Subject: Rotating ring for garden flagpoles

Hello,

We sell flagpoles for houses and gardens. Our customers' main complaint is that the flag wraps itself round the pole when the wind turns. We want a rotating ring with a snap hook: two go on each pole, and each holds one grommet of the flag. We expect to need 60,000 rings a year.

The poles are round tubes of 3/4, 7/8 and 1 inch (19.05, 22.2 and 25.4 mm). One product must fit all three. The ball at the top unscrews, so the ring can go on over the end, but it may take up no more than 35 mm of the pole's length. The customer fits it with one small hand tool that we pack with it.

The largest flag is 0.9 x 1.5 m. In gusts it pulls up to 50 N on one ring, in any direction. The flag must go right round the pole, again and again, without catching. Our grommets have a 10 mm hole, and the hem is up to 5 mm thick there. One thumb should open the hook with less than 10 N, and the hook must close by itself.

The rings stay out all year, some of them near the sea. They should last three years without rust marks on the cloth. We want a plain satin metal look on the ring, with no paint to flake. Please keep each one below 60 g, as the thin poles sway.

Each ring, complete with its hook, should cost no more than 3 euros to make.

The maker is a general hardware firm. It has die casting, injection moulding, forging, machining, press work, wire forming and welding, with finishing houses and stockists of bearings, springs and fasteners nearby.

Regards,
Purchasing

---

**What the wind and the three poles ask**

The flag pulls 50 N on one hook, outward or along the pole. That load passes through the hook, the swivel and the grip on the pole. I add two cases of my own: 200 N along the pole as a proof load on whatever retains the swivel, and 100 N from a careless thumb on the open gate.

**Gripping 19 to 25.4 mm with one bore**

1. *A fixed sleeve carries the swivel.* The alternative is a loose ring running on the pole between two clamps. A ring that passes a 25.4 mm pole has over 6 mm of play on the thinnest one, so it would rattle and scuff, and it needs two clamps. On a fixed sleeve the running fit is the same on every pole.

2. *The sleeve is unsplit, with one radial set screw.* A split clamp would have to lose 20 mm of circumference (π × 6.35 mm) between the largest pole and the smallest. The screw simply pushes the pole against the far side of a 26 mm bore. A thin pole sits up to 3.5 mm off centre, which does not affect the swivel. At 1 N m an M5 screw presses with about 1,000 N (1 / (0.2 × 0.005)). With friction of 0.15 at the tip and the far side, that holds about 300 N.

3. *Three screw lengths are supplied.* The wall is 6 mm thick, or 7.5 turns of M5. The M5x8 that comes fitted sits 1.8 mm sunk on the 7/8 inch pole. On the 1 inch pole it would stand 1.4 mm proud, and a hook lying limp against the sleeve would brush it. For the price of a third screw, an M5x6 is packed with the key for this pole; it sits 0.6 mm sunk (2 − 1.4) and keeps 5.4 mm in the wall. On the 3/4 inch pole the M5x8 would keep only 1 mm in the wall, so an M5x12 is packed too and keeps 5 mm. A single M5x10 would keep only 3 mm in the wall on the thinnest pole and stand 3.4 mm proud on the largest, in the hook's way.

**Letting the flag go round**

4. *The bearing is plain.* A 30 x 42 x 7 mm ball race would bring the ring to about 34 mm high, which still fits. It would need a housing to carry the hook, stainless balls and seals against grit, all for a slow movement. The 3 euro target rules it out. Instead a flat plate with a 30.9 mm hole turns on a 30.5 mm journal. With greased friction of 0.15, a pull that misses the axis by 2.3 mm (0.15 × 15.25) turns it. At the hook's hole, 22 mm out, that is about 6 degrees off the wind.

5. *A pressed collar retains the plate.* The neck above the journal is 28.5 mm across, with a 1.25 mm wall. A retaining-ring groove 0.7 mm deep would leave 0.55 mm of it. The collar is bored 28.45 mm and pressed down to the journal's end, which fixes the plate's end play at 0.5 mm. At the loosest fit, with nothing counted for the anodising, it holds 2.8 MPa × 537 mm² × 0.15 = 225 N, above the 200 N proof load.

6. *The ring is aluminium.* The sleeve weighs 36 g; in steel it would weigh 105 g. Sleeve and collar are 6061-T6, and the plate is 5052-H32, 2.5 mm thick. A 50 N pull along the pole acts at most 6.1 mm outside the collar's flat face, so the plate's two 3.3 mm webs see under 45 MPa in bending (305 N mm / 6.9 mm³).

**A hook that a thumb opens and the wind should not**

7. *The frame is 4 mm aluminium wire, 6061-T6.* It must hold as an open hook, without help from the gate. The pull passes about 10 mm from the wire's centreline: 500 N mm / 6.3 mm³ = 80 MPa, and near 100 MPa with the curvature and direct tension. Yield is about 240 MPa. In 3 mm wire the bending alone gives 190 MPa, too little margin for gusts.

8. *The hook is made here.* A bought one would save making five pieces. Making it lets me fit its mouth and throat to the grommet, and its wire to the plate's 5.2 mm hole. The costing should compare the two.

9. *The gate is a barrel with its spring inside.* A leaf spring under the gate would be simpler, but its free edge can catch threads. A coil in the 3.7 mm bore drives a small pusher into a notch of the frame, to the inner side of the rivet. Shut, about 13.7 N acts 2.1 mm from the rivet, giving 28 to 29 N mm. That is 3.3 N at the gate's middle, and I estimate 4 to 5 N with friction over the full swing.

10. *The gate swings 46 degrees, until its tip meets the frame's back.* The mouth is then about 10 mm wide. The throat before the eye is 5.8 mm, for a 5 mm hem. The grommet goes over the nose and, with the gate shut, slides along it to the eye. A 100 N thumb at the middle of the open gate bends its barrel to 86 MPa (480 N mm / 5.6 mm³) and its 1.4 mm rivet to about 174 MPa (47 N mm / 0.27 mm³).

**Making 60,000 a year**

- **Sleeve and collar:** turned from extruded tube, which saves boring out solid bar, then tumbled to satin and clear anodised. Die casting suits the volume, but casting alloys anodise grey and uneven, and paint is ruled out. The neck has a 0.5 mm chamfer to lead the collar on.
- **Plate:** pierced and blanked from strip, tumbled and anodised. This asks for one thickness and ample metal round the holes; the least is 3.3 mm.
- **Frame:** wire bent soft, ends pressed flat, sized and trimmed, drilled, solution treated and aged, polished and bright anodised. The tightest inside radius is 2 mm, half the wire, and all bends lie in one plane.
- **Gate:** drilled and parted from bar, slotted, cross-drilled, polished and bright anodised.
- **Pusher:** blanked from 1 mm stainless strip and tumbled.
- **Spring:** coiled from 0.6 mm stainless wire, stress relieved and preset.
- **Rivet:** cold headed from stainless wire; the second head is formed at assembly.
- **Bought:** ISO 4026 M5x6, M5x8 and M5x12 set screws, stainless, with a nylon locking patch.

**Order of assembly**

1. Stand the sleeve neck upward and grease the journal, keeping the neck dry.
2. Drop the plate on the shoulder.
3. Press the collar down to its stop and check that the plate spins.
4. Start the M5x8 screw, leaving the bore clear.
5. Thread the frame's nose through the plate's hole. In series, steps 6 to 8 come first, and the riveted hook is clipped in with its gate open.
6. Put the spring in the gate, then the pusher, tail first.
7. Push the gate over the frame's tongue until the holes line up.
8. Fit the rivet, form its second head and check that the gate snaps shut.

**Check against the brief**

- **Three pole sizes:** met, but only with all three screws. The press fit closes the neck's bore to about 25.9 mm, which still clears the 1 inch pole by 0.5 mm.
- **35 mm of pole:** met, 30 mm for the ring; a limp hook hangs below it.
- **60 g:** met, just over 50 g.
- **50 N:** met for a single gust: near 100 MPa in the hook and under 45 MPa in the plate, against yields of about 240 and 160 MPa, and 225 N at the collar. Three years of gusts are not shown; the wire's fatigue life in salt air must be worked out before release. The screw's grip is to be tested, as a thin pole may dent.
- **Going round without catching:** met, if each pole gets its own screw. The plate turns without a stop, and the screw ends 0.6 mm sunk on the 1 inch pole, 1.8 mm on the 7/8 inch one and 1 mm on the 3/4 inch one, clear of a hook lying limp against the sleeve.
- **Grommet and hem:** met, with a 10 mm mouth and a 5.8 mm throat. The thickest place the grommet must pass is 6 mm, over the rivet heads.
- **Thumb force below 10 N, closing by itself:** 4 to 5 N estimated; to be tested.
- **One tool:** met, a 2.5 mm hex key.
- **Satin look, no paint:** met by the anodising.
- **Three years outdoors:** to be tested, above all the wear of the anodised journal. Freedom from rust marks is not shown near the sea: the screws, rivet, pusher and spring are 304 stainless, which can stain brown there, and should change to 316.
- **3 euros:** not costed; this needs quotes for every piece, the spare screws and the key. The plain bearing, tube stock, punched plate and single-screw clamp serve it.

Two more weak spots remain. The gate has no lock, so 4 to 5 N from outside at its middle opens it, or about 2 N at its tip. Whether a flapping flag can do that is open until tried in wind; if it can, the gate needs a stiffer spring, within the 10 N for the thumb, or a lock. At the tightest press fit the thin neck carries about 205 MPa, so the neck is turned to js8 and the collar's bore to JS8 before anodising, and the finishing house is told that the anodising may tighten the fit by no more than the 0.02 mm counted here.

design.py (build123d, millimetres) builds the pieces and their assembly, and ends with product, the parts list, where each made piece names the folder of its shop programs. Its other words: bodies: what moves as one, the first standing still; joins: how the copies of a body hold; joints: a tree, each at 0 in the pose drawn; holds_by: the pair that keeps a setting, or hand, or load; stops: copies that meet at the end of a range; loops: pins that close a linkage; springs: their two ends; order: each copy with the way it comes from, and how far; show: about six seconds of the product at work; stands: false if it is held, hung or bolted down; mounted: what a wall, door or bench holds; set: formed after fitting; comes_out: pulls right out; along: threaded on before the wire is fixed; carries: the load of its use; yearly: how many are made in a year; spec: the ratings, loads, sizes and flows of such a product; turn: leaves its place by turning; tolerances: datums, sizes and fits that matter, by piece.

FILE: design.py
"""Rotating flagpole ring with snap hook."""
from math import acos, atan2, degrees, radians, sin, sqrt

from build123d import *


# Sleeve and collar
BORE_D = 26  # takes poles of 3/4 to 1 inch
RING_D = 38
BODY_H = 20
SLEEVE_H = 30
NECK_D = 28.5
JOURNAL_D = 30.5  # carries the lug plate, and its end stops the collar
COLLAR_H = 6.5
PRESS_FIT = 0.05  # collar on neck, as turned; the anodising adds 0.02
CHAMFER = 0.5
SMALL_CHAMFER = 0.25

# Lug plate
PLATE_T = 2.5
PLATE_D = 37.5
PLATE_HOLE_D = JOURNAL_D + 0.4
END_PLAY = 0.5
LUG_X = 22
LUG_R = 6.5
LUG_HOLE_D = 5.2
COLLAR_Z = BODY_H + PLATE_T + END_PLAY

# Set screws, ISO 4026 M5: each pole takes the one that ends nearly flush, out of the way of a drooping hook
SCREW_D, SCREW_PITCH = 5, 0.8
SCREW_L = 8  # fitted, for a 7/8 inch pole: 1.8 sunk
SHORT_SCREW_L = 6  # packed with the hex key, for a 1 inch pole: 0.6 sunk
LONG_SCREW_L = 12  # packed with the hex key, for a 3/4 inch pole: 1 sunk
SCREW_KEY, SCREW_SOCKET, SCREW_POINT = 2.5, 3.1, 0.6
SCREW_CHAMFER = 0.4
SCREW_Z = 5  # below the hook's bow
SCREW_ANGLE = -21
SCREW_PROUD = 4.4  # backed out, off the pole
THINNEST_POLE, MIDDLE_POLE = 19.05, 22.2

# Hook frame: x runs along the gate toward the eye, y from the gate toward the back
WIRE_D = 4
BOW_R = 10
EYE_R = 6
WAIST_R = 4  # the tightest bend that the wire bears
PEAR_ANGLE = 23.5  # between gate and back
EYE_AT = Vector(29.4, 4.7)
NOSE_ANGLE = 25  # the bow ends this much short of the gate's line
FLAT_T, FLAT_W, FLAT_RUN = 0.4 * WIRE_D, 1.96 * WIRE_D, 1.2 * WIRE_D  # the ends as pressed, before trimming
NOSE_FLAT, TONGUE_FLAT = 3.6, 2.5
END_T = 1.5  # nose and tongue, as sized
FLATS_FROM, FLATS_TO = -2.6, 22.6  # feet of the two 45 degree ramps
TRIM = 2.1  # from the wire's middle to the trimmed edges
NOSE_Y = 1.9  # the nose's outer edge
NOSE_TIP = 2.8
LAND_X = 1.5  # where the nose's 45 degree land crosses the gate's axis
LEAD_IN = 0.6  # bevels on the land steer the closing gate
HORN_Y = 2.7
HORN_L = 0.25
PIVOT = Vector(19.2, 0)
PIVOT_D = 1.5
TONGUE_R = 1.5
NOTCH_R, NOTCH_ANGLE, HORN_ANGLE = 0.6, 64, 45  # the pusher's seat
NOTCH = PIVOT + Vector(-TONGUE_R - NOTCH_R, 0).rotate(Axis.Z, -NOTCH_ANGLE)

# Bends and straights that follow from these
BACK_WAY = Vector(1, 0).rotate(Axis.Z, -PEAR_ANGLE)
BOW_AT = Vector(0, BOW_R)
BOW_BEND = 180 + PEAR_ANGLE - NOSE_ANGLE
BACK_BEND = degrees(acos((BOW_R + WAIST_R - BACK_WAY.cross(EYE_AT - BOW_AT).Z) / (EYE_R + WAIST_R)))
TONGUE_BEND = degrees(acos((EYE_AT.Y + WAIST_R) / (EYE_R + WAIST_R)))
EYE_BEND = 180 - PEAR_ANGLE + BACK_BEND + TONGUE_BEND
BACK_L = BACK_WAY.dot(EYE_AT - BOW_AT) - (EYE_R + WAIST_R) * sin(radians(BACK_BEND))
NOSE_ROOT = BOW_AT + Vector(0, -BOW_R).rotate(Axis.Z, -NOSE_ANGLE)
NOSE_WAY = Vector(1, 0).rotate(Axis.Z, -NOSE_ANGLE)
TONGUE_ROOT = Vector(EYE_AT.X - (EYE_R + WAIST_R) * sin(radians(TONGUE_BEND)), 0)

# Gate: x from the rivet, as on the frame
GATE_D = 4.6
GATE_L = 21.5
GATE_HEEL = 2.1  # behind the rivet
GATE_EDGE = 0.2  # both rims are broken
GATE_BORE = 3.7
GATE_DEPTH = 17
SLOT_W = END_T + 0.1  # straddles the tongue
NOSE_SLOT_W = 3  # finds the nose in spite of the hinge's side play
SLOT_L = 5.8
GATE_HOLE_D = 1.45
GATE_SWING = 46  # until its tip meets the back
RIVET_D = 1.4
RIVET_HEAD_D, RIVET_HEAD_H = 1.5 * RIVET_D, 0.5 * RIVET_D

# Pusher and spring, inside the gate
PUSHER_T = 1
PUSHER_W = 3.4  # across the shoulders
PUSHER_R = NOTCH_R - 0.02  # both fingers' tips
PUSHER_TAPER = 2  # each flank of strut and tail
PUSHER_CORNER = 0.3
TAIL_L = 1.5
SEAT_X = 4.4  # from the rivet to the shoulders
SPRING_D, SPRING_WIRE, SPRING_COILS, SPRING_FREE = 3.5, 0.6, 10, 13  # 12 N holds the gate shut with 28 N mm
SPRING_L = GATE_DEPTH - GATE_HEEL - SEAT_X

FLAG_PULL, COLLAR_PULL, THUMB = 50, 200, 100  # newtons: on one hook in gusts, along the pole, on the gate

HOOK_YAW, HOOK_TILT = 7.5, 0.5
HOOK_SWING = 107  # each way, until the hook meets the sleeve
HOOK_LIFT, HOOK_ROLL = 38, 8  # until the wire meets the hole's rims
BOW_DROP = 1.9  # the bow's centre, under the plate
BOW_OUT = sqrt((BOW_R + WIRE_D / 2) ** 2 - BOW_DROP**2) - LUG_HOLE_D / 2


def make_sleeve():
    with BuildPart() as sleeve:
        with BuildSketch(Plane.XZ) as section:
            for d, h in (RING_D, BODY_H), (JOURNAL_D, COLLAR_Z), (NECK_D, SLEEVE_H):
                with Locations((BORE_D / 2, 0)):
                    Rectangle((d - BORE_D) / 2, h, align=Align.MIN)
            chamfer(section.vertices().group_by(Axis.X)[-1], CHAMFER)
            chamfer(section.vertices().group_by(Axis.Y)[-1].sort_by(Axis.X)[-1], CHAMFER)
            chamfer(section.vertices().group_by(Axis.X)[0], SMALL_CHAMFER)
        revolve(axis=Axis.Z)
        with BuildSketch(Plane.YZ):  # tapped M5
            with Locations((0, SCREW_Z)):
                Circle(SCREW_D / 2)
        extrude(amount=RING_D / 2, mode=Mode.SUBTRACT)
    return sleeve.part


def make_collar():
    with BuildPart() as collar:
        with BuildSketch(Plane.XZ) as section:
            with Locations(((NECK_D - PRESS_FIT) / 2, 0)):
                Rectangle((RING_D - NECK_D + PRESS_FIT) / 2, COLLAR_H, align=Align.MIN)
            chamfer(section.vertices().group_by(Axis.X)[-1], CHAMFER)
            chamfer(section.vertices().group_by(Axis.X)[0], SMALL_CHAMFER)
        revolve(axis=Axis.Z)
    return collar.part


def make_lug_plate():
    flank = degrees(acos((PLATE_D / 2 - LUG_R) / LUG_X))
    with BuildPart() as plate:
        with BuildSketch():
            with BuildLine():
                ring = CenterArc((0, 0), PLATE_D / 2, flank, 360 - 2 * flank)
                lug = CenterArc((LUG_X, 0), LUG_R, -flank, 2 * flank)
                Line(ring @ 1, lug @ 0)
                Line(lug @ 1, ring @ 0)
            make_face()
            Circle(PLATE_HOLE_D / 2, mode=Mode.SUBTRACT)
            with Locations((LUG_X, 0)):
                Circle(LUG_HOLE_D / 2, mode=Mode.SUBTRACT)
        extrude(amount=PLATE_T)
    return plate.part


def nose_edge():
    """The nose's trimmed edge, from the bow's outside round the tip and up the land; its inner edge stays as pressed."""
    across = NOSE_WAY.rotate(Axis.Z, 90) * TRIM
    with BuildLine() as edge:
        Polyline(NOSE_ROOT - across, (FLATS_FROM, -NOSE_Y), (NOSE_TIP, -NOSE_Y), (NOSE_TIP, LAND_X - NOSE_TIP), (LAND_X - WIRE_D, WIRE_D), NOSE_ROOT + across)
    return edge.wire()


def tongue_edge():
    """The tongue's trimmed edge, from its outside round the rivet, through the notch and over the horn."""
    with BuildLine() as edge:
        end = CenterArc(PIVOT, TONGUE_R, 180, -NOTCH_ANGLE)
        notch = JernArc(end @ 1, end % 1, NOTCH_R, 90 + NOTCH_ANGLE - HORN_ANGLE)
        horn = PolarLine(notch @ 1, HORN_L, direction=notch % 1)
        crest = Polyline(horn @ 1, ((horn @ 1).X, HORN_Y), (PIVOT.X + GATE_HEEL, HORN_Y))
        TangentArc(crest @ 1, (TONGUE_ROOT.X, TRIM), tangent=(1, 0))
        Polyline((TONGUE_ROOT.X, -TRIM), (PIVOT.X - TONGUE_R, -TRIM), end @ 0)
    return edge.wire()


def make_hook_frame():
    with BuildPart() as frame:
        with BuildLine() as path:
            bow = JernArc(NOSE_ROOT, -NOSE_WAY, BOW_R, -BOW_BEND)
            back = PolarLine(bow @ 1, BACK_L, direction=BACK_WAY)
            waist = JernArc(back @ 1, BACK_WAY, WAIST_R, BACK_BEND)
            eye = JernArc(waist @ 1, waist % 1, EYE_R, -EYE_BEND)
            JernArc(eye @ 1, eye % 1, WAIST_R, TONGUE_BEND)
        with BuildSketch(Plane(NOSE_ROOT, z_dir=NOSE_WAY)):
            Circle(WIRE_D / 2)
        sweep(path=path.line)
        for root, way, flat, edge in (NOSE_ROOT, NOSE_WAY, NOSE_FLAT, nose_edge()), (TONGUE_ROOT, (-1, 0), TONGUE_FLAT, tongue_edge()):
            start = Plane(root, x_dir=(0, 0, 1), z_dir=way)
            with BuildPart():  # the end is pressed flat, then trimmed
                with BuildSketch(start):
                    Circle(WIRE_D / 2)
                with BuildSketch(start.offset(FLAT_RUN), start.offset(FLAT_RUN + flat)):
                    Rectangle(FLAT_T, FLAT_W)
                loft(ruled=True)
                with BuildSketch():
                    make_face([*edge.edges(), Edge.make_line(edge @ 0, edge @ 1)])
                extrude(amount=WIRE_D, both=True, mode=Mode.INTERSECT)
        with BuildSketch(Plane.XZ):  # the faces that the gate straddles
            with Locations(((FLATS_FROM + FLATS_TO) / 2, END_T / 2)):
                Trapezoid(FLATS_TO - FLATS_FROM + WIRE_D, WIRE_D / 2, 135, align=(Align.CENTER, Align.MIN))
            mirror(about=Plane.XZ)
        extrude(amount=WIRE_D, both=True, mode=Mode.SUBTRACT)
        with BuildSketch(Plane((LAND_X, 0, 0), x_dir=(1, 1, 0), z_dir=(1, -1, 0))):  # the land's lead-in
            with Locations((LEAD_IN / 2, (END_T + LEAD_IN) / 2), (LEAD_IN / 2, -(END_T + LEAD_IN) / 2)):
                RegularPolygon(2 * LEAD_IN, 4)
        extrude(amount=WIRE_D + 1, both=True, mode=Mode.SUBTRACT)
        with Locations(PIVOT):
            Hole(PIVOT_D / 2)
    return frame.part


def make_gate():
    with BuildPart() as gate:
        with BuildSketch(Plane.YZ.offset(GATE_HEEL)):
            Circle(GATE_D / 2)
        extrude(amount=-GATE_L)
        chamfer(gate.edges().filter_by(GeomType.CIRCLE), GATE_EDGE)
        with Locations(Plane.YZ.offset(GATE_HEEL)):
            Hole(GATE_BORE / 2, GATE_DEPTH)
        with BuildSketch():
            with Locations((GATE_HEEL, 0)):
                Rectangle(2 * SLOT_L, 2 * GATE_D)
        extrude(amount=SLOT_W / 2, both=True, mode=Mode.SUBTRACT)
        with BuildSketch():
            with Locations((LAND_X - PIVOT.X, 0)):  # its slanted floor lands on the nose
                Rectangle(2 * GATE_D, 2 * GATE_D, rotation=45, align=(Align.MAX, Align.CENTER))
        extrude(amount=NOSE_SLOT_W / 2, both=True, mode=Mode.SUBTRACT)
        Hole(GATE_HOLE_D / 2)
    return gate.part


def finger(tip):
    """A tapered finger from just behind the origin to a round tip."""
    aim, reach = degrees(atan2(tip.Y, tip.X)), tip.length + PUSHER_R
    with BuildSketch() as outline:
        with BuildLine():
            cap = CenterArc(tip, PUSHER_R, aim - 90 + PUSHER_TAPER, 180 - 2 * PUSHER_TAPER)
            Polyline(cap @ 1, cap @ 1 + cap % 1 * reach, cap @ 0 - cap % 0 * reach, cap @ 0)
        make_face()
    return outline.sketch


def make_pusher():
    """A strut that rocks in the tongue's notch; the spring sits on its shoulders, at x = 0, round its tail."""
    with BuildPart() as pusher:
        with BuildSketch() as outline:
            Circle(PUSHER_W / 2)
            add(finger(NOTCH - PIVOT + Vector(SEAT_X, 0)))
            split(bisect_by=Plane.YZ)
            add(finger(Vector(PUSHER_R - TAIL_L, 0)))
            fillet(outline.vertices().filter_by_position(Axis.X, -PUSHER_R, PUSHER_W / 2), PUSHER_CORNER)
        extrude(amount=PUSHER_T / 2, both=True)
    return pusher.part


def make_gate_spring():
    with BuildPart() as spring:
        with BuildSketch():
            Circle(SPRING_D / 2)
            Circle(SPRING_D / 2 - SPRING_WIRE, mode=Mode.SUBTRACT)
        extrude(amount=SPRING_L)
    return spring.part


def make_rivet():
    """As set, with both heads."""
    with BuildPart() as rivet:
        with BuildSketch(Plane.XZ):
            with BuildLine():
                Polyline((RIVET_HEAD_D / 2, 0), (RIVET_D / 2, 0), (RIVET_D / 2, -GATE_D), (RIVET_HEAD_D / 2, -GATE_D))
                TangentArc((0, RIVET_HEAD_H), (RIVET_HEAD_D / 2, 0), tangent=(1, 0))
                TangentArc((0, -GATE_D - RIVET_HEAD_H), (RIVET_HEAD_D / 2, -GATE_D), tangent=(1, 0))
                Line((0, RIVET_HEAD_H), (0, -GATE_D - RIVET_HEAD_H))
            make_face()
        revolve(axis=Axis.Z)
    return rivet.part


def make_set_screw():
    with BuildPart() as screw:
        with BuildSketch():
            Circle(SCREW_D / 2)
        extrude(amount=-SCREW_L)
        chamfer(screw.edges().sort_by(Axis.Z)[0], SCREW_POINT)
        chamfer(screw.edges().sort_by(Axis.Z)[-1], SCREW_CHAMFER)
        with BuildSketch():
            RegularPolygon(SCREW_KEY / 2, 6, major_radius=False)
        extrude(amount=-SCREW_SOCKET, mode=Mode.SUBTRACT)
    return screw.part


SCREW = Rot(0, 0, SCREW_ANGLE) * Pos(RING_D / 2 + SCREW_PROUD, 0, SCREW_Z) * Rot(0, 90, 0)
PLATE = Pos(0, 0, BODY_H) * Rot(0, 0, -90)
HOOK = PLATE * Pos(LUG_X, 0, 0) * Rot(0, 0, HOOK_YAW) * Pos(BOW_OUT, 0, -BOW_DROP) * Rot(90, 0, HOOK_TILT) * Pos(-BOW_AT)
GATE = HOOK * Pos(PIVOT)
SEAT = GATE * Pos(-SEAT_X, 0, 0)

if __name__ == "__main__":
    assembly = Compound(children=[
        Rot(0, 0, SCREW_ANGLE) * make_sleeve(),  # Sleeve-1
        PLATE * make_lug_plate(),  # Lug plate-1
        Pos(0, 0, COLLAR_Z) * make_collar(),  # Collar-1
        SCREW * make_set_screw(),  # Set screw-1
        HOOK * make_hook_frame(),  # Hook frame-1
        GATE * make_gate(),  # Gate-1
        SEAT * make_pusher(),  # Pusher-1
        SEAT * Rot(0, -90, 0) * make_gate_spring(),  # Gate spring-1
        GATE * Pos(0, 0, GATE_D / 2) * make_rivet(),  # Rivet-1
    ])


def point(place, *xyz):
    return list((place * Pos(*xyz)).position)


def way(place, *xyz):
    return list((place * Pos(*xyz)).position - place.position)


def screw_turn(gap):
    """The turn that leaves this gap between the screw's tip and the far side of the bore."""
    return ((RING_D + BORE_D) / 2 + SCREW_PROUD - SCREW_L - gap) / SCREW_PITCH * 360


product = {
    "name": "Rotating flagpole ring with snap hook",
    "yearly": 60000,
    "pieces": {
        "Sleeve": {"folder": "sleeve", "material": "aluminium 6061-T6", "finish": "anodised aluminium"},
        "Lug plate": {"folder": "lug_plate", "material": "aluminium 5052-H32", "finish": "anodised aluminium"},
        "Collar": {"folder": "collar", "material": "aluminium 6061-T6", "finish": "anodised aluminium"},
        "Set screw": {"bought": f"ISO4026 M5x{SCREW_L}", "packed_with": f"ISO4026 M5x{SHORT_SCREW_L} and M5x{LONG_SCREW_L}", "material": "stainless steel 304", "finish": "stainless steel"},  # with a nylon locking patch
        "Hook frame": {"folder": "hook_frame", "material": "aluminium 6061-T6", "finish": "polished aluminium"},
        "Gate": {"folder": "gate", "material": "aluminium 6061-T6", "finish": "polished aluminium"},
        "Pusher": {"folder": "pusher", "material": "stainless steel 304", "finish": "stainless steel"},
        "Gate spring": {"folder": "gate_spring", "material": "stainless steel 304", "finish": "stainless steel"},
        "Rivet": {"folder": "rivet", "material": "stainless steel 304", "finish": "stainless steel", "set": True},
    },
    "tolerances": {  # the collar's press fit, before anodising
        "Sleeve": {"features": [{"at": [NECK_D / 2, 0, COLLAR_Z + COLLAR_H / 2], "size": "js8"}]},
        "Collar": {"features": [{"at": [(NECK_D - PRESS_FIT) / 2, 0, COLLAR_H / 2], "size": "JS8"}]},
    },
    "bodies": {
        "sleeve": ["Sleeve-1", "Collar-1"],
        "screw": ["Set screw-1"],
        "plate": ["Lug plate-1"],
        "hook": ["Hook frame-1"],
        "gate": ["Gate-1", "Rivet-1", "Gate spring-1"],
        "pusher": ["Pusher-1"],
    },
    "joins": [["Collar-1", "Sleeve-1", "press"], ["Rivet-1", "Gate-1", "stake"]],
    "joints": [
        # The pole, which is no piece of the product, ends the screw's way in; the thinnest pole takes the long screw
        {"name": "clamp", "type": "screw", "on": "sleeve", "moves": "screw", "at": point(SCREW, 0, 0, 0), "axis": way(SCREW, 0, 0, -1), "pitch": SCREW_PITCH,
         "range": [screw_turn((RING_D + BORE_D) / 2), screw_turn(THINNEST_POLE)], "comes_out": True},
        {"name": "swivel", "type": "hinge", "on": "sleeve", "moves": "plate", "at": [0, 0, BODY_H + PLATE_T / 2], "axis": [0, 0, 1], "holds_by": "load"},
        # The hook is a loose link: it also slides through the hole along its bow, and so droops
        {"name": "swing", "type": "ball", "on": "plate", "moves": "hook", "at": point(PLATE, LUG_X, 0, PLATE_T / 2), "axis": [0, 0, 1], "holds_by": "load",
         "range": {"turn": [-HOOK_SWING - HOOK_YAW, HOOK_SWING - HOOK_YAW], "tilt": [-HOOK_LIFT, 0], "lean": [-HOOK_ROLL, HOOK_ROLL]}},
        {"name": "gate", "type": "hinge", "on": "hook", "moves": "gate", "at": point(GATE, 0, 0, 0), "axis": way(GATE, 0, 0, -1), "range": [0, GATE_SWING]},
        # The pusher has no pin: the spring keeps its tip in the open notch, and its shoulders slide in the gate's bore
        {"name": "strut", "type": "hinge", "on": "hook", "moves": "pusher", "at": point(HOOK, *NOTCH), "axis": way(GATE, 0, 0, -1)},
    ],
    "loops": [{"between": ["gate", "pusher"], "type": "slot", "at": point(SEAT, 0, 0, 0), "axis": way(GATE, 0, 0, -1), "along": way(GATE, -1, 0, 0)}],
    "stops": [{"joint": "gate", "at": at, "between": ["Gate-1", "Hook frame-1"]} for at in (0, GATE_SWING)],
    "springs": [{"copy": "Gate spring-1", "from": ["pusher", point(SEAT, 0, 0, 0)], "to": ["gate", point(SEAT, -SPRING_L, 0, 0)]}],
    "order": [
        {"put": ["Sleeve-1"]},
        {"put": ["Lug plate-1"], "from": [0, 0, 1], "travel": 15},  # on a greased journal
        {"put": ["Collar-1"], "from": [0, 0, 1], "travel": 12},
        {"put": ["Set screw-1"], "from": way(SCREW, 0, 0, 1), "travel": SCREW_L},
        {"put": ["Hook frame-1"], "along": "Lug plate-1"},
        {"group": "gate", "steps": [
            {"put": ["Gate-1"]},
            {"put": ["Gate spring-1"], "from": way(GATE, 1, 0, 0), "travel": 20},
            {"put": ["Pusher-1"], "from": way(GATE, 1, 0, 0), "travel": 12}]},
        {"put": ["@gate"], "path": [way(GATE, -1.5, 1.6, 0), way(GATE, 0, 4, 0), way(GATE, 0, 0, 15)]},
        {"put": ["Rivet-1"], "from": way(GATE, 0, 0, 1), "travel": 8},
    ],
    "show": [
        {"move": {"clamp": screw_turn(MIDDLE_POLE)}, "seconds": 1},
        {"move": {"gate": GATE_SWING}, "seconds": 1},
        {"move": {"gate": 0}, "seconds": 0.3},
        {"move": {"swing.turn": 45}, "seconds": 0.5},
        {"move": {"swivel": 360}, "seconds": 3},
        {"move": {"swing.turn": 0}, "seconds": 0.4},
    ],
    "carries": [{"on": ["Hook frame-1"], "newtons": FLAG_PULL, "way": way(HOOK, 1, 0, 0)}],
    "spec": {"grams": 50, "loads": [
        {"on": "Hook frame-1", "newtons": FLAG_PULL, "way": way(HOOK, 1, 0, 0), "at": point(HOOK, EYE_AT.X + EYE_R, EYE_AT.Y, 0)},
        {"on": "Lug plate-1", "newtons": FLAG_PULL, "way": [0, 0, 1], "at": point(PLATE, LUG_X + LUG_HOLE_D / 2, 0, 0)},
        {"on": "Collar-1", "newtons": COLLAR_PULL, "way": [0, 0, 1]},
        {"joint": "gate", "newton_metres": THUMB * (GATE_L / 2 - GATE_HEEL) / 1000}]},  # a thumb covers the gate, and bears at its middle
    "stands": False,
    "mounted": ["Sleeve-1"],
}
